**Background**

Schools and training centres teach robotics with small vehicles that they assemble, run and repair themselves. They need a four-wheel mecanum robot car chassis: a driven platform that moves forwards, sideways and on the spot, and carries the user's own computer, sensors and load. It is sold as a kit.

**Goals**

- Carry 25 kg, centred on the platform, as a peak load on a smooth, level floor. Everyday loads are a few kilograms.
- Reach at least 0.4 m/s without payload.
- Keep all four wheels on the floor when the ground under one is 20 mm higher.
- Clear the floor by at least 18 mm.
- Measure the turn of each wheel.
- Run for 45 minutes of normal class driving.
- Go together with hand tools. A wheel must come off with one tool.

**Constraints**

- At most 320 x 280 x 95 mm and 2.5 kg, battery included.
- Dry indoor use.
- 11.1 V three-cell lithium supply, charged in place by the schools' 12.6 V, 1 A chargers with a 5.5 x 2.1 mm barrel plug.
- Mounting for a single-board computer with a 58 x 49 mm hole pattern, supplied with 5 V at up to 3 A. A mount for sensors at the front.
- Control by wireless gamepad or by the user's computer.
- A hand switch that stops all drives without help from software.
- 2,000 kits a year. Works cost at most €150 a kit, with tooling written off over three years.
- The maker is an educational equipment firm with machining, sheet metal, printing and assembly shops. Outside suppliers do moulding, casting, pressing, circuit boards and finishing.

---

## What 25 kg does to a wheel

With a chassis of about 2.1 kg, each wheel carries (25 + 2.1) x 9.81 / 4 = 66 N. Empty, it carries 5.2 N. That spread of thirteen to one decides the suspension.

Driving straight is easy. Sideways, the rollers on the floor turn on their pins under load, and I estimate 0.3 N m a wheel at 25 kg, still to be tested.

## Keeping four wheels down

A mecanum car with one wheel in the air veers off as soon as it drives sideways.

| Choice | Options | Outcome |
|---|---|---|
| Ground contact | Rigid frame | Loses: one wheel hangs when another stands on 20 mm |
| | Four sprung wheels | Loses: to sink only 10 mm under payload, each spring needs (66 - 5.2) / 10 = 6 N/mm, so an empty wheel can drop only 0.9 mm |
| | **Front axle swinging about the centre line** | Follows the floor at any load, without springs |
| Wheel support | Separate axle bearings | Loses on cost: bearings and housings at four corners |
| | **Wheel on the gearbox shaft** | Cheapest; the shaft bush limits steady load |
| Frame | Moulded platform | Loses: large tools for 2,000 a year |
| | **Laser-cut, bent sheet** | No dies, and the maker's own shop can do it |
| Slanted roller seats | Moulded, nine slides in each tool | Loses on tooling |
| | **Drilled in an indexing jig** | Two-plate tools |

The axle swings 7° each way. Over a 213 mm track that is 213 x sin 7° = 26 mm. The cradle's end plates then meet the deck, so no separate stop is needed.

The platform now rests on three points: the pivot and the two rear wheels. All payload slots lie inside that triangle. With the axle free, a loose load outside it would roll the deck 7°, which can trap a finger or shed the load. So a printed swing block hangs in a slot under each side of the deck. Both are slid forward, over the cradle's end plates, before a loose load goes on, and a laser mark on the deck, which isn't in the model yet, must say so. They leave 79 - 69.4 - 8.8 = 0.8 mm, 78 mm from the pivot: a roll of 0.6°. The wheels can still follow 0.8 x 213 / 78 = 2.2 mm, enough for a smooth floor.

With 25 kg at the very side of the deck's middle, 26 mm outside the triangle, a block 76 mm outside it takes up to 245 x 26 / 76 = 84 N. Counted on a strip 60 mm wide, that puts about 105 MPa into the deck beside the hanger. The deck's edge gives 1.3 mm, which brings the roll to 1.5°. One rear wheel then carries nearly twice its 66 N, so 25 kg still belongs in the middle.

For uneven floors the blocks slide back, as the model shows them. A load must then be screwed to the payload slots, with its weight between them.

## Motors, and the floor beneath them

The drive is a bought 12 V motor with a 37 mm spur gearbox at 1:90, giving 111 rpm unloaded and 0.35 N m rated. On 80 mm wheels that is π x 0.08 x 111 / 60 = 0.46 m/s, or 0.43 m/s on the pack's 11.1 V. The same motor at 1:30 would be three times as fast but give only about 0.12 N m, too little for the sideways case. A Hall encoder on each motor measures its wheel's turn.

The shaft sits 7 mm off the gearbox's centre. I put it at the bottom, so the gearbox clears the floor by 28.5 mm. With the shaft at the top it would clear 14.5 mm and miss the target before any plate went under it. The motors lie tail to tail, with 29 mm between their plugs.

The wheel's mid-plane is 23.5 mm beyond the shaft bush, and the contact wanders 11 mm to either side as each roller passes. Bending from the weight is thus up to 66 x 34.5 = 2,280 N mm, or 107 MPa in the 6 mm shaft. The bush's mouth takes up to 66 x 62.5 / 28 = 147 N. The motor's maker must still state the side load it permits; if that is lower, the wheel needs an outer bearing. Steady use at 25 kg will wear the bush in any case.

## The frame as two plates and a cradle

The deck and lower plate are 2 mm sheet. A plain deck on supports 190 mm apart would sag nearly 5 mm under 245 N at its middle. Wings bent down 45° along the sides stiffen that stretch, and they fit between the wheels.

At the rear, a channel-shaped bracket carries each motor and spaces the plates. At the front, two hangers reach down from the deck into the cradle. Two flanged 8 x 16 x 5 mm ball bearings sit in the cradle's walls. A shouldered bush in each is clamped to its hanger by an M4 screw. The rear pivot screw also holds up the lower plate's front.

Each cradle end plate carries a wheel on a single bend, so the cradle is 3 mm thick. The weight's moment is up to 66 x 39 = 2,570 N mm. The motor's holes leave 17 mm of plate at the shaft. Counted as taking the whole moment, it sees about 100 MPa. In 2 mm sheet that would be 227 MPa, past the alloy's yield of about 190 MPa.

## Wheels made from few tools

Nine barrel rollers sit at 45° round each wheel, with their axes 32.5 mm from its centre. Each turns on a greased 3 mm pin held between two lobed halves. One moulding of each hand serves as inner and outer half, and only the drilling differs. A peg and a hole stop unlike hands from closing together.

A separate spoked centre takes the drive from a brass coupling with a 10 mm hexagon. One M3 screw holds the wheel.

| Pieces | Material | Process | What the process asks |
|---|---|---|---|
| Deck, lower plate, brackets, hangers, tray | Aluminium 5052-H32, 2 mm | Laser, brake, anodise | One thickness, 2 mm bend radius |
| Swing cradle | The same, 3 mm | Laser, brake, ream | Bearing seats reamed in line after bending |
| Wheel halves | PA6 | Injection moulding, drilling | Draft, cored lobes |
| Spoked centre | ABS | Injection moulding | Ribs and open windows |
| Roller core | Acetal | Injection moulding | Split along its axis |
| Roller tread | TPU | Moulded over the core | Ribs to key it, collars to seal the tool |
| Roller pin | Stainless 304 | Cropped wire, pointed and knurled | One diameter |
| Coupling, pivot bush | Brass C360 | Turning | Round bar |
| Sensor plate | Acrylic | Laser | Flat |
| Swing block | ABS | Printing | Peg upward, only the nut pocket's roof to bridge |
| Controller board | FR4 | Etched, placed | Parts on one side |

## Power, leads and the stop

At 11.1 V, four stalled motors draw 4 x 3 = 12 A and the 5 V converter up to 2 A, together within the 15 A rating of pack and fuse. On a full pack a stalled motor draws 12.6 / 3.7 = 3.4 A, over its plug's 3 A, and the total reaches 15.6 A. The firmware must therefore cap a stalled motor's voltage at 11.1 V. The board carries four motor bridges, the radio module, a 5 V converter and the sockets for motor leads, pack, charger and payload. The slide switch works the main transistor directly, so the processor has no say. But if the gamepad's signal drops out, a loaded car could drive on until someone catches it. So the firmware, which has yet to be shown, must halt the motors once the gamepad's link or the computer's commands have been gone for 0.5 s. Even on a full pack, at 0.49 m/s, the car covers only 0.49 x 0.5 = 0.25 m before it brakes. No kit is packed until its board has shown this at the works. The deck is notched at the tail to keep metal off the aerial.

Each motor has six loose leads. Those from the front sag between the plates, which gives the slack for the swing. The 1.5 Ah pack is held by foam pads behind an upright shield, inside a tray level with the rear wheels. It charges in place.

## Building and repairing it

Press-fit nuts, bearings, roller pins and soldered parts are done at the works. The user then works on the upturned deck:

1. Fit the board, sensor plate, swing blocks and hangers. Leave the hangers' screws loose until both pivot screws are tight, so that the hangers settle against the bushes.
2. Lower in the swing axle and drive the front pivot screw.
3. Fit the rear drives and plug in the motors.
4. Close with the lower plate and drive the rear pivot screw through the shield's notch.
5. Slide in the battery tray, then fit couplings and wheels. Seen from above, the top rollers must form an X. Last, set the car on its wheels and slide the swing blocks forward.

The pins are not made to be drawn, so the spare part is a whole wheel.

## Verdict on each target

| Target | Verdict |
|---|---|
| 25 kg peak | To be tested: sideways torque, deck sag and bush wear, with the swing blocks forward |
| 0.4 m/s | Met: nearly 0.43 m/s at 11.1 V, and it would take 0.1 N m of drag a wheel, nearly half its empty weight at the rim, to bring that to 0.4; below 0.4 m/s on a nearly empty pack |
| 20 mm under one wheel | Met: 26 mm, with the swing blocks slid back |
| 18 mm clearance | Met: 20.5 mm, under the cradle |
| Wheel turn measured | Met: encoder on every motor |
| 45 minutes | To be tested: the pack allows 2 A on average, of which a computer at its full 3 A takes at least 5 x 3 / 11.1 = 1.35 A; if driving needs more than the rest, the pack must grow |
| Hand tools; wheel off with one | Met: one M3 screw, 2.5 mm key |
| 320 x 280 x 95 mm | Met: 285 x 250 x 84 mm over the screw heads |
| 2.5 kg | To be tested: 2.1 kg estimated |
| Dry indoor use | Met; the motors are not sealed |
| Supply, charger, computer, sensor mount | Met: three-cell pack, 5.5 x 2.1 mm socket, 58 x 49 mm holes, slotted nose plate; the 4 A converter covers the computer's 3 A and the board's 0.8 A |
| Gamepad or computer control | Open: radio module and serial socket are provided, but their firmware must be proven |
| Stop without software | Met; the switch is the only stop |
| €150 a kit | Not costed: parts, works time and tooling spread over 6,000 kits must be added up before release. Served by sheet without dies, shared wheel mouldings, drilled seats and wheels on the motor shafts |

Four more weak spots stay open. The swing blocks help only if the user slides them forward, so the deck's mark has to be added. The bridges do not limit current, so firmware must ramp each reversal. A resettable fuse ends only a lasting stall, so firmware must also cut a driven motor whose encoder stands still. A worn roller costs a wheel, and the buyer must be asked whether schools can bear that.

design.py (build123d, millimetres) builds the pieces and their assembly, and ends with product, the parts list, where each made piece names the folder of its shop programs. Its other words: bodies: what moves as one, the first standing still; joins: how the copies of a body hold; joints: a tree, each at 0 in the pose drawn; stops: copies that meet at the end of a range; couples: gears, screws, belts and cables; rolls: how it runs on the floor; cables: drawn only; order: each copy with the way it comes from, and how far; show: about six seconds of the product at work; along: threaded on before the wire is fixed; carries: the load of its use; yearly: how many are made in a year; spec: the ratings, loads, sizes and flows of such a product; drives: what moves each axis; tools: tool points with their payload. Part 1 of 2:

FILE: design.py
"""Four-wheel-drive mecanum chassis with a swinging front axle. The nose points to -x, the left side to -y."""

import copy
import functools
import math

from build123d import *


# ---------------------------------------------------------------- layout
WHEELBASE, TRACK, WHEEL_R = 190, 213, 40
AXLE_X = WHEELBASE / 2
DECK_TOP = 81
LOWER_Z = 23  # underside of the lower plate
SWING = 7  # degrees each way
PIVOT_Z = 47  # a straight driver passes under the nose to the front pivot
# name, end, side, hand of the rollers, angle at which the wheel stands
CORNERS = [("front left", -1, -1, 1, 94), ("front right", -1, 1, -1, 20), ("rear left", 1, -1, -1, 330), ("rear right", 1, 1, 1, 22)]

# ---------------------------------------------------------------- sheet work, aluminium 5052
T, BEND_R = 2, 2
BEND_OUT = BEND_R + T
CORNER_R = 3
M3_HOLE, M4_HOLE, CLINCH_HOLE, M4_CLINCH_HOLE = 3.4, 4.5, 4.2, 5.4
HALF_WIDTH = 79
WING_ANGLE, WING_ROOT, WING_TIP, WING_LENGTH = 45, 98, 56, 19.5
WING_RELIEF_R, WING_RELIEF = 4, 18  # the deck's edge sweeps round into each end of a wing
VENT_PITCH, VENT_LENGTH, VENT_WIDTH, VENT_AT, VENT_SLANT = 13.8, 17.5, 4, 10.5, 45
DECK_TAIL, DECK_TAPER_X = 130, -103
DECK_SLOT_X, DECK_SLOT = 72, (44, 14)  # over the payload's socket, whose lead passes here
AERIAL_NOTCH, AERIAL_NOTCH_R = (25, 48), 8  # keeps the deck 15 mm from the radio module's aerial
COMPUTER_HOLES = (58, 49)  # Raspberry Pi pattern
# M3 slots for the payload, as x, y and length; all lie inside the triangle of the pivot and the rear wheels
RAIL_SLOTS = [(-5, 35, 30), (35, 55, 30)]
NOSE_X, NOSE_ANGLE, NOSE_HALF, NOSE_LENGTH = -121.5, 45, 60, 36.5
NOSE_MIDDLE, NOSE_SCREWS = 18, (96, 26)
NOSE_WINDOW = (72, 18)
SENSOR_PLATE, SENSOR_T = (108, 35), 2
SENSOR_SLOT_PITCH, SENSOR_SLOT = 36, 20
LOWER_WINDOW, LOWER_WINDOW_R = (74, 56), 5
SHIELD_X, SHIELD_HALF, SHIELD_NOTCH, RELIEF = 114.5, 52, (32, 19), 2  # the lower plate's tail is folded up between motors and pack
TAB_ROOT, TAB_R = 40, 8  # the lower plate's front hangs on the rear pivot
BRACKET_WIDTH, BRACKET_FLANGE, BRACKET_SCREW_Y = 42, 17, 70
BRACKET_FOOT_PITCH = 28
HANGER_SPAN, HANGER_FLANGE, HANGER_SCREW_AT = 38, 15, 8
HANGER_WIDTH, HANGER_SCREW_PITCH, HANGER_R = 56, 42, 7
HANGER_X = [-AXLE_X + k * HANGER_SPAN / 2 - T / 2 for k in (-1, 1)]  # front faces
CRADLE_T, CRADLE_BEND_R = 3, 4  # its end plates carry the front wheels on one bend each
CRADLE_BEND_OUT = CRADLE_BEND_R + CRADLE_T
CRADLE_Z, CRADLE_WALL, CRADLE_WALL_LENGTH = 20.5, 20, 144
LUG_ROOT, LUG_R = 64, 12
BEARING_BORE, BEARING_D, BEARING_WIDTH, BEARING_FLANGE_D, BEARING_FLANGE, BEARING_INNER_D = 8, 16, 5, 18, 1.1, 10  # F688ZZ
BEARING_SEAT = 15.99  # reamed for a press fit
PIVOT_BUSH_D, PIVOT_BUSH_BORE, PIVOT_BUSH_LENGTH, PIVOT_BUSH_CHAMFER = 8.008, 4.2, 6.5, 0.3  # m5, pressed into the bearing
PIVOT_COLLAR_D, PIVOT_COLLAR = 10, 1
HANGER_FACE = (HANGER_SPAN + T) / 2  # from the axle to each hanger's outer face
BEARING_AT = HANGER_FACE + PIVOT_COLLAR  # and to each bearing's flanged face
CRADLE_HALF = BEARING_AT + BEARING_FLANGE + CRADLE_T
PIVOT_HEAD_AT = HANGER_FACE + PIVOT_BUSH_LENGTH
SWING_BLOCK, SWING_BLOCK_AT, SWING_BLOCK_TRAVEL = (14, 18, 8.8), (-68, 71), 24  # slid forward, it fills the gap between the deck and a cradle end plate
SWING_PEG_D, SWING_PEG, SWING_PEG_AT, SWING_NUT_ROOF, SWING_NUT_POCKET = 3, 1.6, 5, 3, 5.7

# ---------------------------------------------------------------- mecanum wheel: axis z, outer face up, mid-plane at z = 0
DRAFT, SEAT_DRAFT = 1, 0.6
ROLLERS, ROLLER_SKEW, ROLLER_CIRCLE = 9, 45, 32.5
ROLLER_R = WHEEL_R - ROLLER_CIRCLE
TREAD_LENGTH, TREAD_END_R = 34, 5.5
CORE_LENGTH, COLLAR_D = 36, 9
CORE_D, CORE_BORE, CORE_RIB_D, CORE_RIB_AT = 7.6, 3.25, 8.8, 6
THRUST_D, THRUST = 4.8, 0.3  # a small boss at each end of the core takes the roller's thrust
ROLLER_PLAY = 0.3
EAR_AT = CORE_LENGTH / 2 + ROLLER_PLAY  # from a roller's middle to the face of its lobe
PIN_D, PIN_LENGTH, PIN_KNURL, BLIND_SEAT = 3, 43, 3.6, 2.7
PIN_SHIFT = PIN_LENGTH / 2 - EAR_AT - BLIND_SEAT  # the knurled end reaches deeper into its lobe
PIN_DRILL, PIN_COUNTERSINK, DRILL_POINT = 2.9, 3.4, 118
WHEEL_HALF, WAIST = 18.5, 12.8  # the lip's crest, and the level at which the lobes are widest
FUNNEL_R, FUNNEL_Z, LIP_R = 22.3, 15.8, 26.2
DISH_R, DISH_SLOPE, DISH_WALL = 26.6, 19, 2.5
# The cage that shapes one tooth of the face, from the valley round the lobe and down its ramp; x runs through the roller's middle.
# Each row: the angle at the lip, x and y of the shoulder at which the face rolls over, x and y of the outline.
TOOTH = [(8, 29.7, 4.6, 30.8, 5.3), (14.5, 27.9, 7.3, 28.8, 7.6), (19.5, 27.7, 10.2, 28.9, 9.2), (23.5, 30, 11.8, 31, 9.4),
         (26.5, 32.2, 12.6, 34, 9.8), (29.5, 33.2, 14, 36.1, 12.3), (32.5, 33.2, 15.4, 35.9, 15.4), (35.5, 32.4, 16.8, 34.6, 18.3),
         (38.5, 31, 18.4, 32.2, 20.4), (41.5, 28.1, 20.2, 28.6, 21.4), (44.5, 24.1, 21.4, 24.4, 22.6)]
# the finger that grows out of the dish: its middle line, where and how high its back begins, how it falls, and its radii across and at the root
LOBE_ASIDE, LOBE_FROM, LOBE_TOP, LOBE_FALL, LOBE_CROWN_R, LOBE_ROOT_R = 15, 26, 18.6, 3, 5.5, 5
EAR_R, EAR_FROM, EAR_TO, EAR_FOOT, EAR_DRAFT = 4.7, 18.5, 30.6, 10.3, 15
EAR_FACE_R, EAR_RELIEF_R, EAR_RELIEF = 5.1, 6.1, 1.4  # the dish stands clear of each roller's end
POCKET_R, POCKET_FROM, POCKET_TO, TRENCH, TRENCH_ASIDE = 2.8, 23, 27, (5.5, 1.6), 16.8
ROOT_CORE_D, ROOT_CORE_AT, ROOT_CORE_ASIDE = 2.6, 20.3, 16.4
DRUM_R, DRUM_BORE, FLANGE, FLANGE_R = 24.1, 22.05, 2, 19.9
BOSS_CIRCLE, BOSS_ANGLE, BOSS_D, BOSS_PILOT, BOSS_DEPTH = 15.6, 16, 4.4, 1.8, 7
EYE_WIDTH, EYE_HOLE, PEG_CIRCLE, PEG_D, PEG_PLAY = 5.4, 2.5, 19.6, 1.8, 0.2
SPOKES = 5
PEG_EYE = {1: 1, -1: 2}  # for each hand, the eye that carries the peg
HUB_R, HUB_FACE, HUB_WEB_TOP, HUB_BACK, HUB_RIM_BORE = 21.7, 16, 13, 11, 19.9
GATE_FLAT = 21.5  # a flat on the rim keeps the gate's vestige off the drum
WINDOW_APEX, WINDOW_R, WINDOW_HALF_ANGLE, WINDOW_DRAFT = 6.2, 20.1, 22.5, 5
WEB_BORE_R, LENS_AT, LENS_R = 9.7, 16.2, 10.5
SPLIT_FROM, SPLIT_TO, SPLIT_NARROW, SPLIT_WIDE, SPLIT_DRAFT = 11.3, 20, 1.5, 4.1, 2
RIB, RIB_STEM, RIB_FORK = 1.8, 2.8, 9.4  # a forked rib behind each spoke
STUD_CIRCLE, STUD_D, STUD_HEIGHT = 8.1, 2, 0.8
WELL_D, WELL_FLOOR = 7.8, 10
SOCKET_OD, SOCKET_MOUTH, SOCKET_FLOOR, SOCKET_PLAY = 14.2, -4, 7.5, 0.15

# ---------------------------------------------------------------- coupling, from 15 mm round bar
COUPLING_D, COUPLING_LENGTH, COUPLING_CHAMFER = 15, 30, 0.6
COUPLING_AF, COUPLING_HEX, COUPLING_CORNER_D = 10, 12, 11.4
COUPLING_BORE, COUPLING_PILOT_D, COUPLING_PILOT = 15, 5.8, 16
END_THREAD, END_THREAD_DEPTH, END_TAP_DRILL = 3, 8, 2.5
GRUB_D, GRUB_LENGTH, GRUB_AT = 4, 5, (5, 11)

# ---------------------------------------------------------------- gear motor JGB37-520: face at z = 0, shaft along +z, gearbox above it
MOTOR_FACE_Y = HALF_WIDTH - T
GEARBOX_D, GEARBOX_LENGTH, GEARBOX_OFFSET = 37, 24, 7
GEARBOX_FRONT, GEARBOX_BACK, GEARBOX_SLEEVE = 4, 3, 0.6
MOTOR_RING, MOTOR_THREAD_DEPTH, MOTOR_SCREW_ANGLES = 31, 4, (30, 150, 210, 330)  # six M3 on a 31 mm circle, four used
MOTOR_BOSS_D, MOTOR_BOSS, MOTOR_BOSS_HOLE, BUSH_D = 12, 6, 12.4, 8
SHAFT_D, SHAFT_PLAY, SHAFT_FLAT, SHAFT_LENGTH, SHAFT_FLAT_LENGTH = 6, 0.02, 5.5, 21, 12  # 6 mm D shaft
CAN_D, CAN_LENGTH, CAN_WALL, CAP = 33, 23, 1, 3
ROTOR_D, ROTOR_STACK, ROTOR_SHAFT_D, COMMUTATOR_D, AIR_GAP = 23, 12, 2, 6, 0.5
ENCODER_AT, ENCODER_D, PCB = 52, 32.5, 1.6
DISC_AT, DISC_D, DISC_T, HALL_AT, ENCODER_SOCKET_AT = 55, 14, 3, 8.8, 10.5
GEAR_PIN_D, GEAR_SLEEVE_D, GEAR_PLAY = 2, 3.2, 0.1
MOTOR_PINION_R, OUTPUT_GEAR_R, OUTPUT_GEAR_Z = 2.4, 10, (-10, -5)  # pitch radii; 12:30, 10:30, 10:30, 10:40 give 1:90
# from the output back: name, bearing from the wheel it drives, wheel radius, pinion radius, wheel from, wheel to, pinion to
GEARS = [("Third gear", 47, 7.5, 2.5, -13.8, -10.8, -5), ("Second gear", 142, 7.5, 2.5, -17.3, -14.8, -10.6), ("First gear", 212, 6, 2.5, -20.5, -18, -14.6)]

# ---------------------------------------------------------------- electrics
BOARD, BOARD_X, BOARD_HOLES, BOARD_HOLE_D = (40, 120), 100, (32, 112), 3.2
BOARD_TAIL = BOARD_X + BOARD[0] / 2
STANDOFF = 6
PORT_PITCH = 21  # the payload's socket is in the middle, and two motor sockets are on each side
PORT_Y = [k * PORT_PITCH for k in (-1, 1, -2, 2)]  # in the order of CORNERS
PACK_PORT_Y, CHARGE_Y, SWITCH_Y = -44, -29.5, 43  # along the board's tail
# connector: width, height, depth of the socket; how far the plug stands out; pitch of the wires
XH, XH7, XT30 = (17.4, 6.1, 7, 2, 2.5), (19.9, 6.1, 7, 2, 2.5), (10.2, 5.2, 9, 7, 5)
XT30_PINS_AT, XT30_PIN_HOLE = 13.15, 1.9  # from the board's edge
SHROUD, PLUG_GRIP = 0.7, 0.04
WIRE_D, POWER_WIRE_D = 1.3, 2.1  # AWG 22 with a thin wall, and AWG 18 in silicone

# ---------------------------------------------------------------- battery bay
PACK, PACK_R = (17, 104, 30), 2.5
PAD, PAD_SQUEEZED = (2, 12, 10), 1.5  # foam on the shield and on the tray's lips and ends, which presses on the pack
TRAY_X = AXLE_X + WHEEL_R  # the tray's back is level with the rear wheels
TRAY_HALF, TRAY_HEIGHT, TRAY_GAP = PACK[1] / 2 + PAD_SQUEEZED + T, PACK[2] + PAD_SQUEEZED + 2 * T, 0.5
TRAY_END, TRAY_LIP, TRAY_LIP_Y = 14, 20, 36
TRAY_EAR_HALF, TRAY_SCREW_X, TRAY_SCREW_Y = 76, 123.5, 68
TRAY_TOP = LOWER_Z + T + TRAY_HEIGHT
PACK_X, PACK_Z = TRAY_X - T - PACK[0], LOWER_Z + 2 * T

# ---------------------------------------------------------------- right-angle slide switch EG1224
SWITCH_BODY, SWITCH_LEVER, SWITCH_TRAVEL = (13.8, 6.9, 6.5), (5, 4, 9), 4  # along the travel, high, deep
SWITCH_LEGS, SWITCH_LEG, SWITCH_LEG_HOLE = (12, 6), (0.4, 0.9, 3.2), 1.2
SWITCH_X = BOARD_TAIL - 1.5 - SWITCH_BODY[2] / 2

# ---------------------------------------------------------------- DC barrel socket 5.5 x 2.1
JACK_WIDTH, JACK_HEIGHT, JACK_LENGTH, JACK_BLOCK = 9, 11, 14.5, 3.5
JACK_AXIS, JACK_MOUTH, JACK_DEPTH, JACK_PIN = 6.5, 6.4, 9.5, 2
JACK_FRONT = 13.7  # from the centre pin's terminal to the mouth
JACK_TERMINALS = [(0, 0, 0), (0, -6, 0), (4.7, -3, 90)]  # x, y and turn of centre pin, sleeve and break contact
JACK_TAB, JACK_SLOT = (2.8, 0.5, 3.5), (3, 1)

UP, DOWN = (Align.CENTER, Align.CENTER, Align.MIN), (Align.CENTER, Align.CENTER, Align.MAX)
ON_EDGE = (Align.CENTER, Align.MIN)


def polar(radius, angle):
    return radius * math.cos(math.radians(angle)), radius * math.sin(math.radians(angle))


def slope(angle):
    return math.tan(math.radians(angle))


def all_round(shape, count):
    """Separate copies of a feature, evenly spaced about z."""
    return [copy.deepcopy(shape).rotate(Axis.Z, k * 360 / count) for k in range(count)]


def turned(*profile):
    """A solid of revolution about z, from (radius, z) corners."""
    with BuildPart() as body:
        with BuildSketch(Plane.XZ):
            Polygon(*profile, align=None)
        revolve(axis=Axis.Z)
    return body.part


# ================================================================ sheet pieces, drawn as they lie on the brake, flanges up
def hinge(x, y, toward):
    """Where a bend starts on the underside: x runs along the bend, y toward the flange."""
    return Plane((x, y, 0), x_dir=(*polar(1, toward - 90), 0), z_dir=(0, 0, 1))


def beyond(start, angle, outside=BEND_OUT):
    """The outer face of the flange that follows a bend."""
    cos, sin = polar(1, angle)
    return Plane(start.from_local_coords((0, outside * sin, outside * (1 - cos))), x_dir=start.x_dir, z_dir=start.z_dir * cos - start.y_dir * sin)


def folded(base, folds, t=T, radius=BEND_R):
    """A flat base and its folds, each as (start of the bend, angle, width of the bend, outline of the flange)."""
    with BuildPart() as piece:
        extrude(base, amount=t, dir=(0, 0, 1))
        for start, angle, width, outline in folds:
            with BuildSketch(Plane(start.origin, x_dir=start.x_dir, z_dir=-start.y_dir)):
                Rectangle(width, t, align=ON_EDGE)
            revolve(axis=Axis(start.origin + start.z_dir * (radius + t), start.x_dir), revolution_arc=angle)
            flange = beyond(start, angle, radius + t)
            extrude(flange * outline, amount=t, dir=flange.z_dir)
    return piece.part


def tongue(root, base, height, radius):
    """An outline that tapers from its root, at y = base, to a round end about (0, height)."""
    half = root / 2
    lean = math.degrees(math.atan2(base - height, half) + math.acos(radius / math.hypot(half, height - base)))
    x, y = polar(radius, lean)
    with BuildSketch() as outline:
        with BuildLine():
            Polyline((-x, height + y), (-half, base), (half, base), (x, height + y))
            ThreePointArc((x, height + y), (0, height + radius), (-x, height + y))
        make_face()
    return outline.sketch


def flap(width, length, radius=CORNER_R):
    with BuildSketch() as outline:
        Rectangle(width, length, align=ON_EDGE)
        fillet(outline.vertices().group_by(Axis.Y)[-1], radius)
    return outline.sketch


def wing(side):
    with BuildSketch() as outline:
        Polygon((-WING_ROOT / 2, 0), (WING_ROOT / 2, 0), (WING_TIP / 2, WING_LENGTH), (-WING_TIP / 2, WING_LENGTH), align=None)
        fillet(outline.vertices().group_by(Axis.Y)[-1], CORNER_R)
        with Locations((0, VENT_AT)), GridLocations(VENT_PITCH, 0, 3, 1):
            SlotOverall(VENT_LENGTH, VENT_WIDTH, rotation=-side * VENT_SLANT, mode=Mode.SUBTRACT)
    return hinge(0, side * HALF_WIDTH, side * 90), WING_ANGLE, WING_ROOT, outline.sketch


NOSE_HINGE = hinge(NOSE_X, 0, 180)
DECK_SCREWS = [(x + HANGER_SCREW_AT, k * HANGER_SCREW_PITCH / 2) for x in HANGER_X for k in (-1, 1)] + [(AXLE_X, k * BRACKET_SCREW_Y) for k in (-1, 1)]
FOOT_SCREWS = [(AXLE_X + j * BRACKET_FOOT_PITCH / 2, k * BRACKET_SCREW_Y) for k in (-1, 1) for j in (-1, 1)]
TRAY_SCREWS = [(TRAY_SCREW_X, k * TRAY_SCREW_Y) for k in (-1, 1)]
STANDOFFS = [(BOARD_X + j * BOARD_HOLES[0] / 2, k * BOARD_HOLES[1] / 2) for k in (-1, 1) for j in (-1, 1)]
MOTOR_SCREWS = [(x, y + GEARBOX_OFFSET) for x, y in (polar(MOTOR_RING / 2, a) for a in MOTOR_SCREW_ANGLES)]


def wing_reliefs():
    """At each end of a wing, a round corner that runs out gently into the deck's edge."""
    root = WING_ROOT / 2
    with BuildSketch() as reliefs:
        with BuildLine():
            corner = RadiusArc((root, HALF_WIDTH), (root + WING_RELIEF_R, HALF_WIDTH - WING_RELIEF_R), -WING_RELIEF_R)
            TangentArc(corner @ 1, (root + WING_RELIEF, HALF_WIDTH), tangent=(1, 0))
            Line((root + WING_RELIEF, HALF_WIDTH), (root, HALF_WIDTH))
        make_face()
        mirror(about=Plane.YZ)
        mirror(about=Plane.XZ)
    return reliefs.sketch


def deck_blank():
    notch = DECK_TAIL - AERIAL_NOTCH[0], AERIAL_NOTCH[1] / 2
    with BuildSketch() as base:
        side = [(NOSE_X, NOSE_HALF), (DECK_TAPER_X, HALF_WIDTH), (DECK_TAIL, HALF_WIDTH), (DECK_TAIL, notch[1]), notch]
        Polygon(*[(x, -y) for x, y in side], *reversed(side), align=None)
        fillet(base.vertices().group_by(Axis.X)[-2], AERIAL_NOTCH_R)
        corners = base.vertices().group_by(Axis.X)
        fillet(corners[1] + corners[-1], CORNER_R)
        add(wing_reliefs(), mode=Mode.SUBTRACT)
        with Locations(*DECK_SCREWS):
            Circle(M3_HOLE / 2, mode=Mode.SUBTRACT)
        with Locations(*STANDOFFS):
            Circle(CLINCH_HOLE / 2, mode=Mode.SUBTRACT)
        with GridLocations(*COMPUTER_HOLES, 2, 2):
            Circle(M3_HOLE / 2, mode=Mode.SUBTRACT)
        for x, y, length in RAIL_SLOTS:
            with Locations((x, y), (x, -y)):
                SlotOverall(length, M3_HOLE, mode=Mode.SUBTRACT)
        with Locations((DECK_SLOT_X, 0)):
            SlotOverall(*DECK_SLOT, rotation=90, mode=Mode.SUBTRACT)
        slide = SWING_BLOCK_TRAVEL + SWING_PEG_AT
        with Locations(*[(SWING_BLOCK_AT[0] - slide / 2, k * SWING_BLOCK_AT[1]) for k in (-1, 1)]):
            SlotCenterToCenter(slide, M3_HOLE, mode=Mode.SUBTRACT)
    with BuildSketch() as nose:
        add(flap(2 * NOSE_HALF, NOSE_LENGTH))
        with Locations((0, NOSE_MIDDLE)):
            RectangleRounded(*NOSE_WINDOW, CORNER_R, mode=Mode.SUBTRACT)
            with GridLocations(*NOSE_SCREWS, 2, 2):
                Circle(M3_HOLE / 2, mode=Mode.SUBTRACT)
    return base.sketch, [wing(1), wing(-1), (NOSE_HINGE, NOSE_ANGLE, 2 * NOSE_HALF, nose.sketch)]


def make_deck():
    return folded(*deck_blank())


def lower_plate_blank():
    """The tail is folded up as a shield between the motors and the pack; on each side of it a horn carries the battery tray."""
    front, root = -AXLE_X + PIVOT_HEAD_AT + BEND_OUT, SHIELD_X - BEND_OUT
    rise = LOWER_Z + BEND_OUT  # where the upright tab and the shield begin
    with BuildSketch() as base:
        side = [(front, HALF_WIDTH), (DECK_TAIL, HALF_WIDTH), (DECK_TAIL, SHIELD_HALF + RELIEF), (root, SHIELD_HALF + RELIEF)]
        Polygon(*[(x, -y) for x, y in side], *reversed(side), align=None)
        corners = base.vertices().group_by(Axis.X)
        fillet(corners[0] + corners[-1], CORNER_R)
        with Locations((root, 0)), GridLocations(0, 2 * SHIELD_HALF + RELIEF, 1, 2):
            SlotCenterToCenter(RELIEF, RELIEF, mode=Mode.SUBTRACT)
        RectangleRounded(*LOWER_WINDOW, LOWER_WINDOW_R, mode=Mode.SUBTRACT)
        with Locations(*FOOT_SCREWS, *TRAY_SCREWS):
            Circle(M3_HOLE / 2, mode=Mode.SUBTRACT)
    with BuildSketch() as tab:
        add(tongue(TAB_ROOT, 0, PIVOT_Z - rise, TAB_R))
        with Locations((0, PIVOT_Z - rise)):
            Circle(M4_HOLE / 2, mode=Mode.SUBTRACT)
    with BuildSketch() as shield:  # its notch clears the aerial, and lets a driver through to the rear pivot
        Rectangle(2 * SHIELD_HALF, TRAY_TOP - rise, align=ON_EDGE)
        with Locations((0, TRAY_TOP - rise - SHIELD_NOTCH[1])):
            Rectangle(*SHIELD_NOTCH, align=ON_EDGE, mode=Mode.SUBTRACT)
        fillet(shield.vertices().filter_by(lambda corner: corner.Y > T), CORNER_R)
    return base.sketch, [wing(1), wing(-1), (hinge(front, 0, 180), 90, TAB_ROOT, tab.sketch), (hinge(root, 0, 0), 90, 2 * SHIELD_HALF, shield.sketch)]


def make_lower_plate():
    return folded(*lower_plate_blank())


def battery_tray_blank():
    """A guard round the pack: back, floor, two ends and two lips. In a knock the lips butt on the shield, and the floor's ears on the motor brackets."""
    half_x, half_y, root = TRAY_HALF - BEND_OUT, TRAY_HEIGHT / 2 - BEND_OUT, TRAY_X - BEND_OUT
    reach = root - AXLE_X - BRACKET_WIDTH / 2 - TRAY_GAP
    with BuildSketch() as back:
        Rectangle(2 * half_x, 2 * half_y)
    with BuildSketch() as floor:
        RectangleRounded(2 * TRAY_EAR_HALF, reach, CORNER_R, align=ON_EDGE)
        with Locations(*[(y, root - x) for x, y in TRAY_SCREWS]):
            Circle(CLINCH_HOLE / 2, mode=Mode.SUBTRACT)
    ends = [(hinge(k * half_x, TRAY_END / 2 - half_y, 90 - k * 90), 90, TRAY_END, flap(TRAY_END, reach)) for k in (1, -1)]
    lips = [(hinge(k * TRAY_LIP_Y, half_y, 90), 90, TRAY_LIP, flap(TRAY_LIP, root - SHIELD_X - TRAY_GAP)) for k in (1, -1)]
    return back.sketch, [*ends, *lips, (hinge(0, -half_y, -90), 90, 2 * half_x, floor.sketch)]


def make_battery_tray():
    return folded(*battery_tray_blank())


def motor_holes(axle):
    """Holes for a gearbox's boss and screws, with the shaft at (0, axle)."""
    with BuildSketch() as holes:
        with Locations((0, axle)):
            Circle(MOTOR_BOSS_HOLE / 2)
            with Locations(*MOTOR_SCREWS):
                Circle(M3_HOLE / 2)
    return holes.sketch


BRACKET_HEIGHT = DECK_TOP - LOWER_Z - 2 * T
BRACKET_Z = (DECK_TOP + LOWER_Z) / 2
BRACKET_NUTS = [(x, way * BRACKET_HEIGHT / 2, HALF_WIDTH - BRACKET_SCREW_Y) for x, way in ((0, 1), (-BRACKET_FOOT_PITCH / 2, -1), (BRACKET_FOOT_PITCH / 2, -1))]
HANGER_NUTS = [(k * HANGER_SCREW_PITCH / 2, -BEND_OUT, HANGER_SCREW_AT) for k in (-1, 1)]


def with_nut_holes(blank, spots):
    """Holes for clinch nuts in the upright flanges, drilled after bending."""
    with BuildPart() as piece:
        add(folded(*blank))
        with Locations(*[Location(spot, (90, 0, 0)) for spot in spots]):
            Cylinder(CLINCH_HOLE / 2, 2 * T, mode=Mode.SUBTRACT)
    return piece.part


def motor_bracket_blank():
    """A channel that carries a rear motor and spaces the two plates."""
    half = BRACKET_HEIGHT / 2 - BEND_OUT
    with BuildSketch() as web:
        Rectangle(BRACKET_WIDTH, 2 * half)
        add(motor_holes(WHEEL_R - BRACKET_Z), mode=Mode.SUBTRACT)
    flange = flap(BRACKET_WIDTH, BRACKET_FLANGE - BEND_OUT)
    return web.sketch, [(hinge(0, k * half, k * 90), 90, BRACKET_WIDTH, flange) for k in (1, -1)]


def make_motor_bracket():
    return with_nut_holes(motor_bracket_blank(), BRACKET_NUTS)


def pivot_hanger_blank():
    """An angle under the deck; a clinch nut in its leg takes one pivot screw of the swing axle."""
    drop = DECK_TOP - T - BEND_OUT - PIVOT_Z
    with BuildSketch() as leg:
        add(tongue(HANGER_WIDTH, 0, drop, HANGER_R))
        with Locations((0, drop)):
            Circle(M4_CLINCH_HOLE / 2, mode=Mode.SUBTRACT)
    return leg.sketch, [(hinge(0, 0, -90), 90, HANGER_WIDTH, flap(HANGER_WIDTH, HANGER_FLANGE - BEND_OUT))]


def make_pivot_hanger():
    return with_nut_holes(pivot_hanger_blank(), HANGER_NUTS)


def swing_cradle_blank(seat=BEARING_SEAT):
    """A tray for the two front motors; the top edges of its end plates stop it against the deck."""
    half_x, half_y, rise = CRADLE_HALF - CRADLE_BEND_OUT, MOTOR_FACE_Y - CRADLE_BEND_R, CRADLE_Z + CRADLE_BEND_OUT
    cos, sin = polar(1, SWING)
    top = PIVOT_Z + (DECK_TOP - T - PIVOT_Z - (MOTOR_FACE_Y + CRADLE_T) * sin) / cos
    with BuildSketch() as base:
        Rectangle(2 * half_x, 2 * half_y)
    with BuildSketch() as wall:
        add(flap(CRADLE_WALL_LENGTH, CRADLE_WALL - CRADLE_BEND_OUT))
        add(tongue(LUG_ROOT, CRADLE_WALL - CRADLE_BEND_OUT, PIVOT_Z - rise, LUG_R))
        with Locations((0, PIVOT_Z - rise)):
            Circle(seat / 2, mode=Mode.SUBTRACT)
    with BuildSketch() as end:
        add(flap(2 * half_x, top - rise, 3 * CORNER_R))
        add(motor_holes(WHEEL_R - rise), mode=Mode.SUBTRACT)
    ends = [(hinge(0, k * half_y, k * 90), 90, 2 * half_x, end.sketch) for k in (1, -1)]
    walls = [(hinge(k * half_x, 0, 90 - k * 90), 90, CRADLE_WALL_LENGTH, wall.sketch) for k in (1, -1)]
    return base.sketch, walls + ends


def make_swing_cradle():
    return folded(*swing_cradle_blank(), CRADLE_T, CRADLE_BEND_R)


def make_pivot_bush():
    """It stays in its bearing. The collar spaces the bearing from the hanger, and the pivot screw clamps the bush end to end."""
    bore, r, collar, end, edge = PIVOT_BUSH_BORE / 2, PIVOT_BUSH_D / 2, PIVOT_COLLAR_D / 2, PIVOT_BUSH_LENGTH, PIVOT_BUSH_CHAMFER
    return turned((bore, 0), (collar - edge, 0), (collar, edge), (collar, PIVOT_COLLAR), (r, PIVOT_COLLAR), (r, end - edge), (r - edge, end), (bore + edge, end), (bore, end - edge))


def sensor_plate_blank():
    with BuildSketch() as outline:
        RectangleRounded(*SENSOR_PLATE, CORNER_R)
        with GridLocations(*NOSE_SCREWS, 2, 2):
            Circle(M3_HOLE / 2, mode=Mode.SUBTRACT)
        with GridLocations(SENSOR_SLOT_PITCH, 0, 2, 1):
            SlotOverall(SENSOR_SLOT, M3_HOLE, mode=Mode.SUBTRACT)
    return outline.sketch


def make_sensor_plate():
    with BuildPart() as plate:
        extrude(sensor_plate_blank(), amount=SENSOR_T)
    return plate.part


def make_swing_block():
    """It hangs under the deck, with its top at z = 0. A peg in the deck's slot keeps it square, and its nut is let in from below."""
    with BuildPart() as block:
        Box(*SWING_BLOCK, align=DOWN)
        with Locations((-SWING_PEG_AT, 0)):
            Cylinder(SWING_PEG_D / 2, SWING_PEG, align=UP)
        Cylinder(M3_HOLE / 2, SWING_BLOCK[2], align=DOWN, mode=Mode.SUBTRACT)
        add(key_socket(SWING_NUT_POCKET, -SWING_NUT_ROOF, SWING_BLOCK[2]), mode=Mode.SUBTRACT)
    return block.part


# ================================================================ wheel
def roller_plane(hand):
    """The middle of the first roller; z runs along its axis toward the wheel's outer face."""
    across, along = polar(1, ROLLER_SKEW)
    return Plane((ROLLER_CIRCLE, 0, 0), x_dir=(1, 0, 0), z_dir=(0, hand * across, along))


def dish_z(radius):
    return WHEEL_HALF - (radius - DISH_R) * slope(DISH_SLOPE)


def cage_rib(angle, shoulder_x, shoulder_y, edge_x, edge_y):
    """The corners of one rib of the cage: from the lip over the dish or the finger, whichever is higher, and down to the waist."""
    lip, shoulder, edge = Vector(*polar(DISH_R, angle)), Vector(shoulder_x, shoulder_y), Vector(edge_x, edge_y)
    corners = [lip + Vector(0, 0, WHEEL_HALF)]
    for spot in [lip + (shoulder - lip) * (k / 3) for k in (1, 2, 3)] + [edge + (shoulder - edge).normalized() * 0.2]:
        along, across = spot.X - LOBE_FROM, spot.Y - LOBE_ASIDE
        finger = LOBE_TOP - along * slope(LOBE_FALL) - across ** 2 / (2 * LOBE_CROWN_R) - min(along, 0) ** 2 / (2 * LOBE_ROOT_R)
        corners.append(spot + Vector(0, 0, max(dish_z(spot.length), finger)))
    return corners + [edge + Vector(0, 0, WAIST)]


def along_rib(corners, share):
    """A point of the smooth curve that these corners shape."""
    while len(corners) > 1:
        corners = [a + (b - a) * share for a, b in zip(corners, corners[1:])]
    return corners[0]


@functools.cache
def lobed_dish(hand, sections=9):
    """The wheel's face, solid down to the waist: a loft through rings that swell from the round lip to the saw-toothed outline."""
    if hand < 0:
        return lobed_dish(1).mirror(Plane.XZ)
    ribs, pitch, rings = [cage_rib(*row) for row in TOOTH], 360 / ROLLERS, []
    for k in range(sections):
        spots = [along_rib(rib, k / (sections - 1)) for rib in ribs]
        spots += [spot.rotate(Axis.Z, pitch) for spot in spots[:3]]
        rings.append(Wire(all_round(Edge.make_bspline(spots, range(len(spots) + 4), 3), ROLLERS)))
    return Solid.make_loft(rings)


def lobe_slot(hand, start, end, radius):
    with BuildSketch(Plane.XY.offset(WAIST)) as outline:
        with Locations(((start + end) / 2, hand * LOBE_ASIDE)):
            SlotCenterToCenter(end - start, 2 * radius)
    return outline.sketch


def ear(hand, level, draft):
    """The block that runs out from the drum behind a lobe and carries one end of a roller's pin, from the waist up or down to that level."""
    with BuildPart() as block:
        extrude(lobe_slot(hand, EAR_FROM, EAR_TO, EAR_R), amount=level - WAIST, taper=draft)
        split(bisect_by=roller_plane(hand).offset(EAR_AT), keep=Keep.TOP)
    return block.part


def lobe_pocket(hand):
    """Cores a lobe out from behind, with a trench that runs on under the pin's seat and a pin in the ear's root."""
    with BuildPart() as pocket:
        outline = lobe_slot(hand, POCKET_FROM, POCKET_TO, POCKET_R)
        extrude(outline, amount=EAR_FOOT - WAIST - 0.5, taper=-DRAFT)
        flank = split(outline, bisect_by=Plane.XZ.offset(-hand * LOBE_ASIDE), keep=Keep.BOTTOM, mode=Mode.PRIVATE)
        revolve(flank, axis=Axis((0, hand * LOBE_ASIDE, WAIST), (1, 0, 0)), revolution_arc=180)
        with BuildSketch(Plane.XY.offset(WAIST + 0.2)):
            with Locations((POCKET_TO + TRENCH[0] / 2, hand * TRENCH_ASIDE)):
                SlotOverall(*TRENCH)
        extrude(amount=EAR_FOOT - WAIST - 0.5, taper=-DRAFT)
        with BuildSketch(Plane.XY.offset(WAIST + POCKET_R)):
            with Locations((ROOT_CORE_AT, hand * ROOT_CORE_ASIDE)):
                Circle(ROOT_CORE_D / 2)
        extrude(amount=EAR_FOOT - WAIST - POCKET_R - 0.3, taper=-DRAFT)
    return pocket.part


@functools.cache
def wheel_hollow(hand):
    """The room round the drum and behind the dish, in which the rollers lie; the ears stand into it."""
    under = WHEEL_HALF - DISH_WALL
    drum = DRUM_R + under * slope(DRAFT)
    relief = turned((0, WAIST), (EAR_RELIEF_R, WAIST), (EAR_RELIEF_R, EAR_AT - EAR_RELIEF), (EAR_FACE_R, EAR_AT), (0, EAR_AT))
    with BuildPart() as room:
        add(turned((DRUM_R, 0), (WHEEL_R, 0), (WHEEL_R, dish_z(WHEEL_R) - DISH_WALL), (DISH_R, under),
                   (drum + 1, under), (drum, under - 1)))
        add(all_round(ear(hand, WHEEL_HALF, -DRAFT) + ear(hand, EAR_FOOT, EAR_DRAFT), ROLLERS), mode=Mode.SUBTRACT)
        add(all_round(roller_plane(hand) * relief, ROLLERS))
        add(all_round(lobe_pocket(hand), ROLLERS))
    return room.part


def wheel_bore():
    """The seat of the spoked centre, and the rounded lip above it."""
    with BuildPart() as bore:
        with BuildSketch(Plane.XZ):
            with BuildLine():
                Polyline((LIP_R, WHEEL_HALF), (LIP_R, WHEEL_R), (0, WHEEL_R), (0, FLANGE), (DRUM_BORE, FLANGE), (FUNNEL_R, FUNNEL_Z))
                TangentArc((LIP_R, WHEEL_HALF), (FUNNEL_R, FUNNEL_Z), tangent=(-1, 0))
            make_face()
        revolve(axis=Axis.Z)
    return bore.part


def seat_depth(inner):
    return 1.5 * EAR_R if inner else BLIND_SEAT


def pin_seat(inner):
    """The drilled hole for a pin's end, along the roller's axis: blind in the outer half, through in the inner one."""
    r, mouth, floor = PIN_DRILL / 2, PIN_COUNTERSINK / 2, EAR_AT + seat_depth(inner)
    return turned((0, EAR_AT - 1), (mouth, EAR_AT - 1), (mouth, EAR_AT), (r, EAR_AT + mouth - r), (r, floor), (0, floor + r / slope(DRILL_POINT / 2)))


@functools.cache
def wheel_body(hand):
    """A lobed dish on a drum, with five eyes for the screws: one moulding serves as both halves of a wheel.
    Its peg and hole let two of one hand close in one position only, with their pin seats in line, and two of unlike hands in none."""
    peg = PEG_EYE[hand] * 360 / SPOKES
    with BuildPart() as half:
        add(lobed_dish(hand))
        add(turned((FLANGE_R, 0), (DISH_R, 0), (DISH_R, WAIST), (FLANGE_R, WAIST)))
        add(all_round(ear(hand, EAR_FOOT, EAR_DRAFT), ROLLERS))
        add(wheel_hollow(hand), mode=Mode.SUBTRACT)
        add(wheel_bore(), mode=Mode.SUBTRACT)
        with BuildSketch():
            with PolarLocations((BOSS_CIRCLE + FLANGE_R) / 2, SPOKES):
                SlotCenterToCenter(FLANGE_R - BOSS_CIRCLE, EYE_WIDTH)
            with PolarLocations(BOSS_CIRCLE, SPOKES):
                Circle(EYE_HOLE / 2, mode=Mode.SUBTRACT)
        extrude(amount=FLANGE)
        with Locations(polar(PEG_CIRCLE, peg)):
            add(turned((0, 0.2 - FLANGE), (PEG_D / 2 - 0.3, 0.2 - FLANGE), (PEG_D / 2, 0.6 - FLANGE), (PEG_D / 2, 0), (0, 0)))
        with Locations(polar(PEG_CIRCLE, -peg)):
            Cylinder((PEG_D + PEG_PLAY) / 2, FLANGE, align=UP, mode=Mode.SUBTRACT)
    return half.part


def wheel_half(hand, inner):
    with BuildPart() as half:
        add(wheel_body(hand))
        add(all_round(roller_plane(hand) * pin_seat(inner), ROLLERS), mode=Mode.SUBTRACT)
    return half.part


def make_outer_half_rh():
    return wheel_half(1, False)


def make_outer_half_lh():
    return wheel_half(-1, False)


def make_inner_half_rh():
    return wheel_half(1, True)


def make_inner_half_lh():
    return wheel_half(-1, True)


HUB_BOSSES = [polar(BOSS_CIRCLE, BOSS_ANGLE + k * 360 / SPOKES) for k in range(SPOKES)]


def spoke_rib():
    """From the socket to the rim; it forks to stay behind the two legs of a spoke."""
    tip = (HUB_RIM_BORE + HUB_R) / 2
    narrow = SPLIT_NARROW / 2
    wide = narrow + (SPLIT_WIDE - SPLIT_NARROW) / 2 * (tip - SPLIT_FROM) / (SPLIT_TO - SPLIT_FROM)
    side = [(SOCKET_OD / 2 - 1, RIB_STEM), (RIB_FORK - 0.8, RIB_STEM / 2), (RIB_FORK, RIB_STEM / 2), (SPLIT_FROM, narrow + RIB), (tip, wide + RIB), (tip, wide), (SPLIT_FROM, narrow)]
    with BuildPart() as rib:
        with BuildSketch(Plane.XY.offset(HUB_BACK)) as fork:
            Polygon(*[(x, -y) for x, y in side], *reversed(side), align=None)
            fillet(fork.vertices().filter_by(lambda corner: SOCKET_OD / 2 < corner.X < SPLIT_TO), 0.7)
        extrude(amount=FLANGE - HUB_BACK, taper=SEAT_DRAFT)
    return rib.part


def make_spoked_centre():
    """Five split spokes on a rim, with a sunk web in each window; behind them are ribs, screw bosses and a hexagon socket."""
    between, depth = 180 / SPOKES, HUB_FACE - HUB_BACK
    sin = polar(1, WINDOW_HALF_ANGLE)[1]
    with BuildPart() as hub:
        add(turned((0, HUB_BACK), (HUB_RIM_BORE, HUB_BACK), (HUB_RIM_BORE + (HUB_BACK - FLANGE) * slope(DRAFT), FLANGE),
                   (HUB_R + (HUB_FACE - FLANGE) * slope(DRAFT), FLANGE), (HUB_R, HUB_FACE), (0, HUB_FACE)))
        split(bisect_by=Plane((GATE_FLAT, 0, FLANGE), z_dir=(1, 0, slope(SEAT_DRAFT))), keep=Keep.BOTTOM)
        fillet(hub.edges().group_by(Axis.Z)[-1], 0.6)
        with BuildSketch(Plane.XY.offset(HUB_FACE)) as window:
            Polygon((0, 0), polar(2 * WINDOW_R, -WINDOW_HALF_ANGLE), polar(2 * WINDOW_R, WINDOW_HALF_ANGLE), align=None)
            Circle(WINDOW_R, mode=Mode.INTERSECT)
            fillet(window.vertices().group_by(Axis.X)[-1], 1)
            fillet(window.vertices().sort_by(Axis.X)[0], WINDOW_APEX * sin / (1 - sin))
        opening = extrude(amount=-depth, taper=WINDOW_DRAFT, mode=Mode.PRIVATE)
        add(all_round(opening.rotate(Axis.Z, between), SPOKES), mode=Mode.SUBTRACT)
        with BuildSketch(Plane.XY.offset(HUB_BACK)):
            Circle(WINDOW_R)
            Circle(WEB_BORE_R, mode=Mode.SUBTRACT)
            with PolarLocations(LENS_AT + LENS_R, SPOKES, between):
                Circle(LENS_R, mode=Mode.SUBTRACT)
        extrude(amount=HUB_WEB_TOP - HUB_BACK)
        with BuildSketch(Plane.XY.offset(HUB_FACE)) as gap:
            Polygon((SPLIT_FROM, -SPLIT_NARROW / 2), (SPLIT_TO, -SPLIT_WIDE / 2), (SPLIT_TO, SPLIT_WIDE / 2), (SPLIT_FROM, SPLIT_NARROW / 2), align=None)
            fillet(gap.vertices(), 0.7)
        add(all_round(extrude(amount=-depth, taper=SPLIT_DRAFT, mode=Mode.PRIVATE), SPOKES), mode=Mode.SUBTRACT)
        with Locations((0, 0, HUB_FACE)), PolarLocations(STUD_CIRCLE, SPOKES):
            Cone(STUD_D / 2, STUD_D / 3, STUD_HEIGHT, align=UP)
        add(all_round(spoke_rib(), SPOKES))
        with Locations((0, 0, FLANGE)), Locations(*HUB_BOSSES):
            Cone(BOSS_D / 2, BOSS_D / 2 + (HUB_BACK - FLANGE) * slope(DRAFT), HUB_BACK - FLANGE, align=UP)
            Cone(BOSS_PILOT / 2, BOSS_PILOT / 2 - BOSS_DEPTH * slope(SEAT_DRAFT), BOSS_DEPTH, align=UP, mode=Mode.SUBTRACT)
        with Locations((0, 0, SOCKET_MOUTH)):
            Cone(SOCKET_OD / 2, SOCKET_OD / 2 + (HUB_BACK - SOCKET_MOUTH) * slope(DRAFT), HUB_BACK - SOCKET_MOUTH, align=UP)
        with BuildSketch(Plane.XY.offset(SOCKET_FLOOR)):
            RegularPolygon((COUPLING_AF + SOCKET_PLAY) / 2, 6, major_radius=False)
        extrude(amount=SOCKET_MOUTH - SOCKET_FLOOR, taper=-SEAT_DRAFT, mode=Mode.SUBTRACT)
        chamfer(hub.faces().sort_by(Axis.Z)[0].inner_wires()[0].edges(), 0.4)
        add(turned((0, SOCKET_FLOOR), (M3_HOLE / 2, SOCKET_FLOOR), (M3_HOLE / 2, WELL_FLOOR), (WELL_D / 2 - 0.2, WELL_FLOOR), (WELL_D / 2, HUB_FACE), (0, HUB_FACE)), mode=Mode.SUBTRACT)
    return hub.part


def core_outside():
    """The core's outline under the tread: two ribs key the tread, and two collars end it."""
    r, end = CORE_D / 2, TREAD_LENGTH / 2
    half = [(r, CORE_RIB_AT - 1), (CORE_RIB_D / 2, CORE_RIB_AT - 0.5), (CORE_RIB_D / 2, CORE_RIB_AT + 0.5), (r, CORE_RIB_AT + 1), (r, end - 0.4), (COLLAR_D / 2, end)]
    return [(x, -z) for x, z in reversed(half)] + half


def make_roller_core():
    """It runs on a greased pin."""
    end, bore = CORE_LENGTH / 2, CORE_BORE / 2
    face = [(COLLAR_D / 2, end - THRUST), (THRUST_D / 2 + THRUST, end - THRUST), (THRUST_D / 2, end), (bore, end)]
    with BuildPart() as core:
        with BuildSketch(Plane.XZ):
            Polygon(*[(r, -z) for r, z in reversed(face)], *core_outside(), *face, align=None)
        revolve(axis=Axis.Z)
        chamfer(core.edges().filter_by(GeomType.CIRCLE).group_by(SortBy.RADIUS)[0], 0.2)
    return core.part


def make_roller_tread():
    """The barrel's arc keeps the wheel's outline round."""
    end = TREAD_LENGTH / 2
    with BuildPart() as tread:
        with BuildSketch(Plane.XZ) as section:
            with BuildLine():
                ThreePointArc((TREAD_END_R, -end), (ROLLER_R, 0), (TREAD_END_R, end))
                Polyline((TREAD_END_R, -end), *core_outside(), (TREAD_END_R, end))
            make_face()
            fillet(section.vertices().group_by(Axis.X)[-1], 0.6)
        revolve(axis=Axis.Z)
    return tread.part


PIN_PROFILE = [(0, -PIN_LENGTH / 2), (PIN_D / 2 - 0.3, -PIN_LENGTH / 2), (PIN_D / 2, 0.6 - PIN_LENGTH / 2),
               (PIN_D / 2, PIN_LENGTH / 2 - 0.2), (PIN_D / 2 - 0.2, PIN_LENGTH / 2), (0, PIN_LENGTH / 2)]


def make_roller_pin():
    """Pointed at one end, and knurled at the other, where it grips the inner lobe."""
    return turned(*PIN_PROFILE)


def make_coupling():
    """z = 0 is the motor's end. The set screws come in from +y, and the hexagon drives the wheel's centre."""
    r, corner, bore, pilot, edge = COUPLING_D / 2, COUPLING_CORNER_D / 2, SHAFT_D / 2, COUPLING_PILOT_D / 2, COUPLING_CHAMFER
    cone, thread = COUPLING_PILOT + (pilot - END_TAP_DRILL / 2) / slope(59), COUPLING_LENGTH - END_THREAD_DEPTH
    shoulder = COUPLING_LENGTH - COUPLING_HEX
    with BuildPart() as coupling:
        add(turned((bore + 0.3, 0), (r - edge, 0), (r, edge), (r, shoulder - edge), (r - edge, shoulder), (corner, shoulder), (corner, COUPLING_LENGTH - edge),
                   (corner - edge, COUPLING_LENGTH), (END_THREAD / 2, COUPLING_LENGTH), (END_THREAD / 2, thread), (END_TAP_DRILL / 2, thread), (END_TAP_DRILL / 2, cone),
                   (pilot, COUPLING_PILOT), (pilot, COUPLING_BORE), (bore, COUPLING_BORE), (bore, 0.3)))
        with BuildSketch(Plane.XY.offset(shoulder)):
            Circle(r)
            RegularPolygon(COUPLING_AF / 2, 6, major_radius=False, mode=Mode.SUBTRACT)
        extrude(amount=COUPLING_HEX, mode=Mode.SUBTRACT)
        with Locations(*[Location((0, 0, z), (-90, 0, 0)) for z in GRUB_AT]):
            Cylinder(GRUB_D / 2, COUPLING_D, align=UP, mode=Mode.SUBTRACT)
    return coupling.part


# ================================================================ gear motor, bought as one unit; its gears are drawn at their pitch circles
MOTOR_AXIS = (0, GEARBOX_OFFSET)
CAN_END = -GEARBOX_LENGTH - CAN_LENGTH
ROTOR_MIDDLE = -GEARBOX_LENGTH - CAN_LENGTH / 2 + 2
GEAR_ROOM = (GEARBOX_BACK - GEARBOX_LENGTH, -GEARBOX_FRONT)


def gear_centres():
    centres, at, driven = [], Vector(), OUTPUT_GEAR_R
    for _, bearing, wheel, pinion, *_ in GEARS:
        at, driven = at + Vector(*polar(driven + pinion, bearing)), wheel
        centres.append(at)
    return centres


def make_gearbox():
    back, front = GEAR_ROOM
    with BuildPart() as box:
        with Locations(MOTOR_AXIS):
            Cylinder(GEARBOX_D / 2, GEARBOX_LENGTH, align=DOWN)
            chamfer(box.edges().filter_by(GeomType.CIRCLE), 0.4)
            Cylinder(MOTOR_PINION_R + 0.6, GEARBOX_LENGTH, align=DOWN, mode=Mode.SUBTRACT)
            Cylinder(MOTOR_PINION_R + 1, GEARBOX_FRONT, align=DOWN)
            with Locations((0, 0, back)):
                Cylinder(GEARBOX_D / 2 - GEARBOX_SLEEVE, front - back, align=UP, mode=Mode.SUBTRACT)
                with Locations(*[polar(MOTOR_RING / 2, a) for a in (125, 210, 330)]):
                    Cylinder(1.8, front - back, align=UP)  # pillars
            with PolarLocations(MOTOR_RING / 2, 6, 30):
                Cylinder(1.5, MOTOR_THREAD_DEPTH, align=DOWN, mode=Mode.SUBTRACT)
        with Locations((0, 0, back)), Locations(*gear_centres()):
            Cylinder(GEAR_PIN_D / 2, front - back, align=UP)
        Cylinder(MOTOR_BOSS_D / 2, MOTOR_BOSS, align=UP)
        chamfer(box.edges().group_by(Axis.Z)[-1], 0.5)
        with Locations((0, 0, front)):
            Cylinder(BUSH_D / 2, MOTOR_BOSS - front, align=UP, mode=Mode.SUBTRACT)
        with Locations((0, 0, back)):
            Cylinder(SHAFT_D / 3 + 0.02, GEARBOX_BACK - 0.8, align=DOWN, mode=Mode.SUBTRACT)  # the shaft's rear journal runs here
    return box.part


def make_output_bush():
    return turned((SHAFT_D / 2 + 0.01, -GEARBOX_FRONT), (BUSH_D / 2, -GEARBOX_FRONT), (BUSH_D / 2, MOTOR_BOSS), (SHAFT_D / 2 + 0.01, MOTOR_BOSS))


def make_output_shaft():
    """The flat faces +y."""
    r, back, (low, high) = (SHAFT_D - SHAFT_PLAY) / 2, GEAR_ROOM[0], OUTPUT_GEAR_Z
    gear, thrust = OUTPUT_GEAR_R - GEAR_PLAY / 2, -GEARBOX_FRONT - GEAR_PLAY
    with BuildPart() as shaft:
        add(turned((0, back - 2), (SHAFT_D / 3, back - 2), (SHAFT_D / 3, back + GEAR_PLAY), (r, back + GEAR_PLAY), (r, low), (gear, low), (gear, high),
                   (BUSH_D / 2, high), (BUSH_D / 2, thrust), (r, thrust), (r, SHAFT_LENGTH - 0.4), (r - 0.4, SHAFT_LENGTH), (0, SHAFT_LENGTH)))
        with Locations((0, SHAFT_FLAT - SHAFT_D / 2, SHAFT_LENGTH)):
            Box(SHAFT_D, SHAFT_D, SHAFT_FLAT_LENGTH, align=(Align.CENTER, Align.MIN, Align.MAX), mode=Mode.SUBTRACT)
    return shaft.part


def compound_gear(_, bearing, wheel, pinion, low, middle, high):
    bore, sleeve, back, front = GEAR_PIN_D / 2 + 0.02, GEAR_SLEEVE_D / 2, GEAR_ROOM[0] + GEAR_PLAY, GEAR_ROOM[1] - GEAR_PLAY
    wheel, pinion = wheel - GEAR_PLAY / 2, pinion - GEAR_PLAY / 2
    return turned((bore, back), (sleeve, back), (sleeve, low), (wheel, low), (wheel, middle), (pinion, middle), (pinion, high), (sleeve, high), (sleeve, front), (bore, front))


def make_motor_can():
    r, bore, top = CAN_D / 2, ROTOR_SHAFT_D / 2 + 0.02, -GEARBOX_LENGTH
    return turned((bore, top), (bore, top - 2.5), (4, top - 2.5), (4, top - CAN_WALL), (r - CAN_WALL, top - CAN_WALL), (r - CAN_WALL, CAN_END), (r, CAN_END), (r, top - 0.6), (r - 0.6, top))


def make_field_magnet():
    with BuildPart() as magnet:
        with BuildSketch(Plane.XZ):
            with Locations((ROTOR_D / 2 + AIR_GAP, ROTOR_MIDDLE)):
                Rectangle(CAN_D / 2 - CAN_WALL - ROTOR_D / 2 - AIR_GAP, ROTOR_STACK + 2, align=(Align.MIN, Align.CENTER))
        revolve(axis=Axis.Z, revolution_arc=130)
    return magnet.part

def make_brush_cap():
    with BuildPart() as cap:
        with Locations((0, 0, CAN_END)):
            Cylinder(CAN_D / 2, CAP, align=DOWN)
            Cylinder(5, ENCODER_AT + CAN_END, align=DOWN)  # rear bush
            with GridLocations(2 * HALL_AT + 6, 0, 2, 1):
                Box(0.6, 3, ENCODER_AT + CAN_END, align=DOWN)  # tabs, soldered to the encoder board
            with GridLocations(COMMUTATOR_D + 8.1, 0, 2, 1):
                Box(8, 3, 3, align=UP)  # brushes
        Cylinder(ROTOR_SHAFT_D / 2 + 0.02, DISC_AT, align=DOWN, mode=Mode.SUBTRACT)
    return cap.part


def make_rotor():
    with BuildPart() as rotor:
        with BuildSketch(Plane.XY.offset(ROTOR_MIDDLE)):
            Circle(ROTOR_D / 2)
            with PolarLocations(ROTOR_D / 2, 3):
                SlotOverall(ROTOR_D / 1.6, 2.4, mode=Mode.SUBTRACT)
        extrude(amount=ROTOR_STACK / 2, both=True)
        with Locations((0, 0, ROTOR_MIDDLE)), PolarLocations(ROTOR_D / 3.4, 3, 60):
            Box(5, 8, ROTOR_STACK + 3)  # coils
        with Locations((0, 0, CAN_END + GEAR_PLAY)):
            Cylinder(COMMUTATOR_D / 2, ROTOR_MIDDLE - CAN_END, align=UP)
        with Locations((0, 0, ROTOR_MIDDLE)):
            Cylinder(2, -GEARBOX_LENGTH - 2.5 - GEAR_PLAY - ROTOR_MIDDLE, align=UP)
        with Locations((0, 0, GEARS[-1][5] + 0.3)):
            Cylinder(MOTOR_PINION_R - GEAR_PLAY / 2, 5, align=DOWN)
            Cylinder(ROTOR_SHAFT_D / 2, DISC_AT + DISC_T + GEARS[-1][5] + 0.3, align=DOWN)
    return rotor.part


def make_encoder_board():
    with BuildPart() as board:
        with Locations((0, 0, -ENCODER_AT)):
            Cylinder(ENCODER_D / 2, PCB, align=DOWN)
            Cylinder(ROTOR_SHAFT_D, PCB, align=DOWN, mode=Mode.SUBTRACT)
            with PolarLocations(HALL_AT, 2, 225, 90, endpoint=True):
                Box(1.5, 4, DISC_AT + DISC_T - ENCODER_AT, align=DOWN)  # Hall sensors
    return board.part


def make_encoder_magnet():
    return turned((ROTOR_SHAFT_D / 2, -DISC_AT - DISC_T), (DISC_D / 2, -DISC_AT - DISC_T), (DISC_D / 2, -DISC_AT), (ROTOR_SHAFT_D / 2, -DISC_AT))


# ================================================================ electrics
JACK_TABS = [Location((x, y), turn) for x, y, turn in JACK_TERMINALS]


def make_controller_board():
    with BuildPart() as board:
        with BuildSketch():
            RectangleRounded(*BOARD, CORNER_R)
            with GridLocations(*BOARD_HOLES, 2, 2):
                Circle(BOARD_HOLE_D / 2, mode=Mode.SUBTRACT)
            with Locations((BOARD[0] / 2 - XT30_PINS_AT, -PACK_PORT_Y)), GridLocations(0, XT30[4], 1, 2):
                Circle(XT30_PIN_HOLE / 2, mode=Mode.SUBTRACT)
            with Locations((SWITCH_X - BOARD_X, -SWITCH_Y)), GridLocations(SWITCH_LEGS[1], SWITCH_LEGS[0], 2, 2):
                Circle(SWITCH_LEG_HOLE / 2, mode=Mode.SUBTRACT)
            with Locations(Location((BOARD[0] / 2 - JACK_FRONT, -CHARGE_Y), 90)), Locations(*JACK_TABS):
                SlotOverall(*JACK_SLOT, mode=Mode.SUBTRACT)
        extrude(amount=PCB)
    return board.part


def connector_socket(kind):
    """A shroud with a keyway; its mouth is at z = 0 and faces +z."""
    width, height, depth = kind[:3]
    with BuildPart() as shroud:
        Box(width, height, depth, align=DOWN)
        Box(width - 2 * SHROUD, height - 2 * SHROUD, depth - 1, align=DOWN, mode=Mode.SUBTRACT)
        with Locations((0, height / 2, 0)):
            Box(width / 4, 2 * SHROUD, depth - 1, align=DOWN, mode=Mode.SUBTRACT)
    return shroud.part


def connector_plug(kind):
    width, height, depth, out = kind[:4]
    with BuildPart() as housing:
        Box(width - 2 * SHROUD + PLUG_GRIP, height - 2 * SHROUD + PLUG_GRIP, depth - 1, align=DOWN)
        with Locations((0, (height - SHROUD) / 2, 0)):
            Box(width / 4, SHROUD, depth - 1, align=DOWN)  # key
        Box(width, height, out, align=UP)
    return housing.part


def make_battery_pack():
    with BuildPart() as pack:
        Box(*PACK, align=(Align.MIN, Align.CENTER, Align.MIN))
        fillet(pack.edges(), PACK_R)
    return pack.part


def make_battery_pad():
    """Drawn at its free thickness."""
    with BuildPart() as pad:
        Box(*PAD, align=(Align.MIN, Align.CENTER, Align.CENTER))
    return pad.part


def make_switch_housing():
    """It lies on the board at y = 0, on four soldered legs; the lever stands out along +z."""
    with BuildPart() as housing:
        Box(*SWITCH_BODY, align=(Align.CENTER, Align.MIN, Align.CENTER))
        with Locations((0, SWITCH_BODY[1] / 2, SWITCH_BODY[2] / 2)):
            Box(SWITCH_LEVER[0] + SWITCH_TRAVEL, SWITCH_LEVER[1] + 0.2, 2, mode=Mode.SUBTRACT)
        with Locations(Plane.XZ), GridLocations(*SWITCH_LEGS, 2, 2):
            Box(*SWITCH_LEG, align=UP)
    return housing.part


def make_switch_lever():
    """Drawn switched off."""
    with BuildPart() as lever:
        with Locations((-SWITCH_TRAVEL / 2, SWITCH_BODY[1] / 2, SWITCH_BODY[2] / 2 - 0.95)):
            Box(*SWITCH_LEVER[:2], SWITCH_LEVER[2] + 0.95, align=UP)
        chamfer(lever.edges().group_by(Axis.Z)[-1], 0.4)
    return lever.part
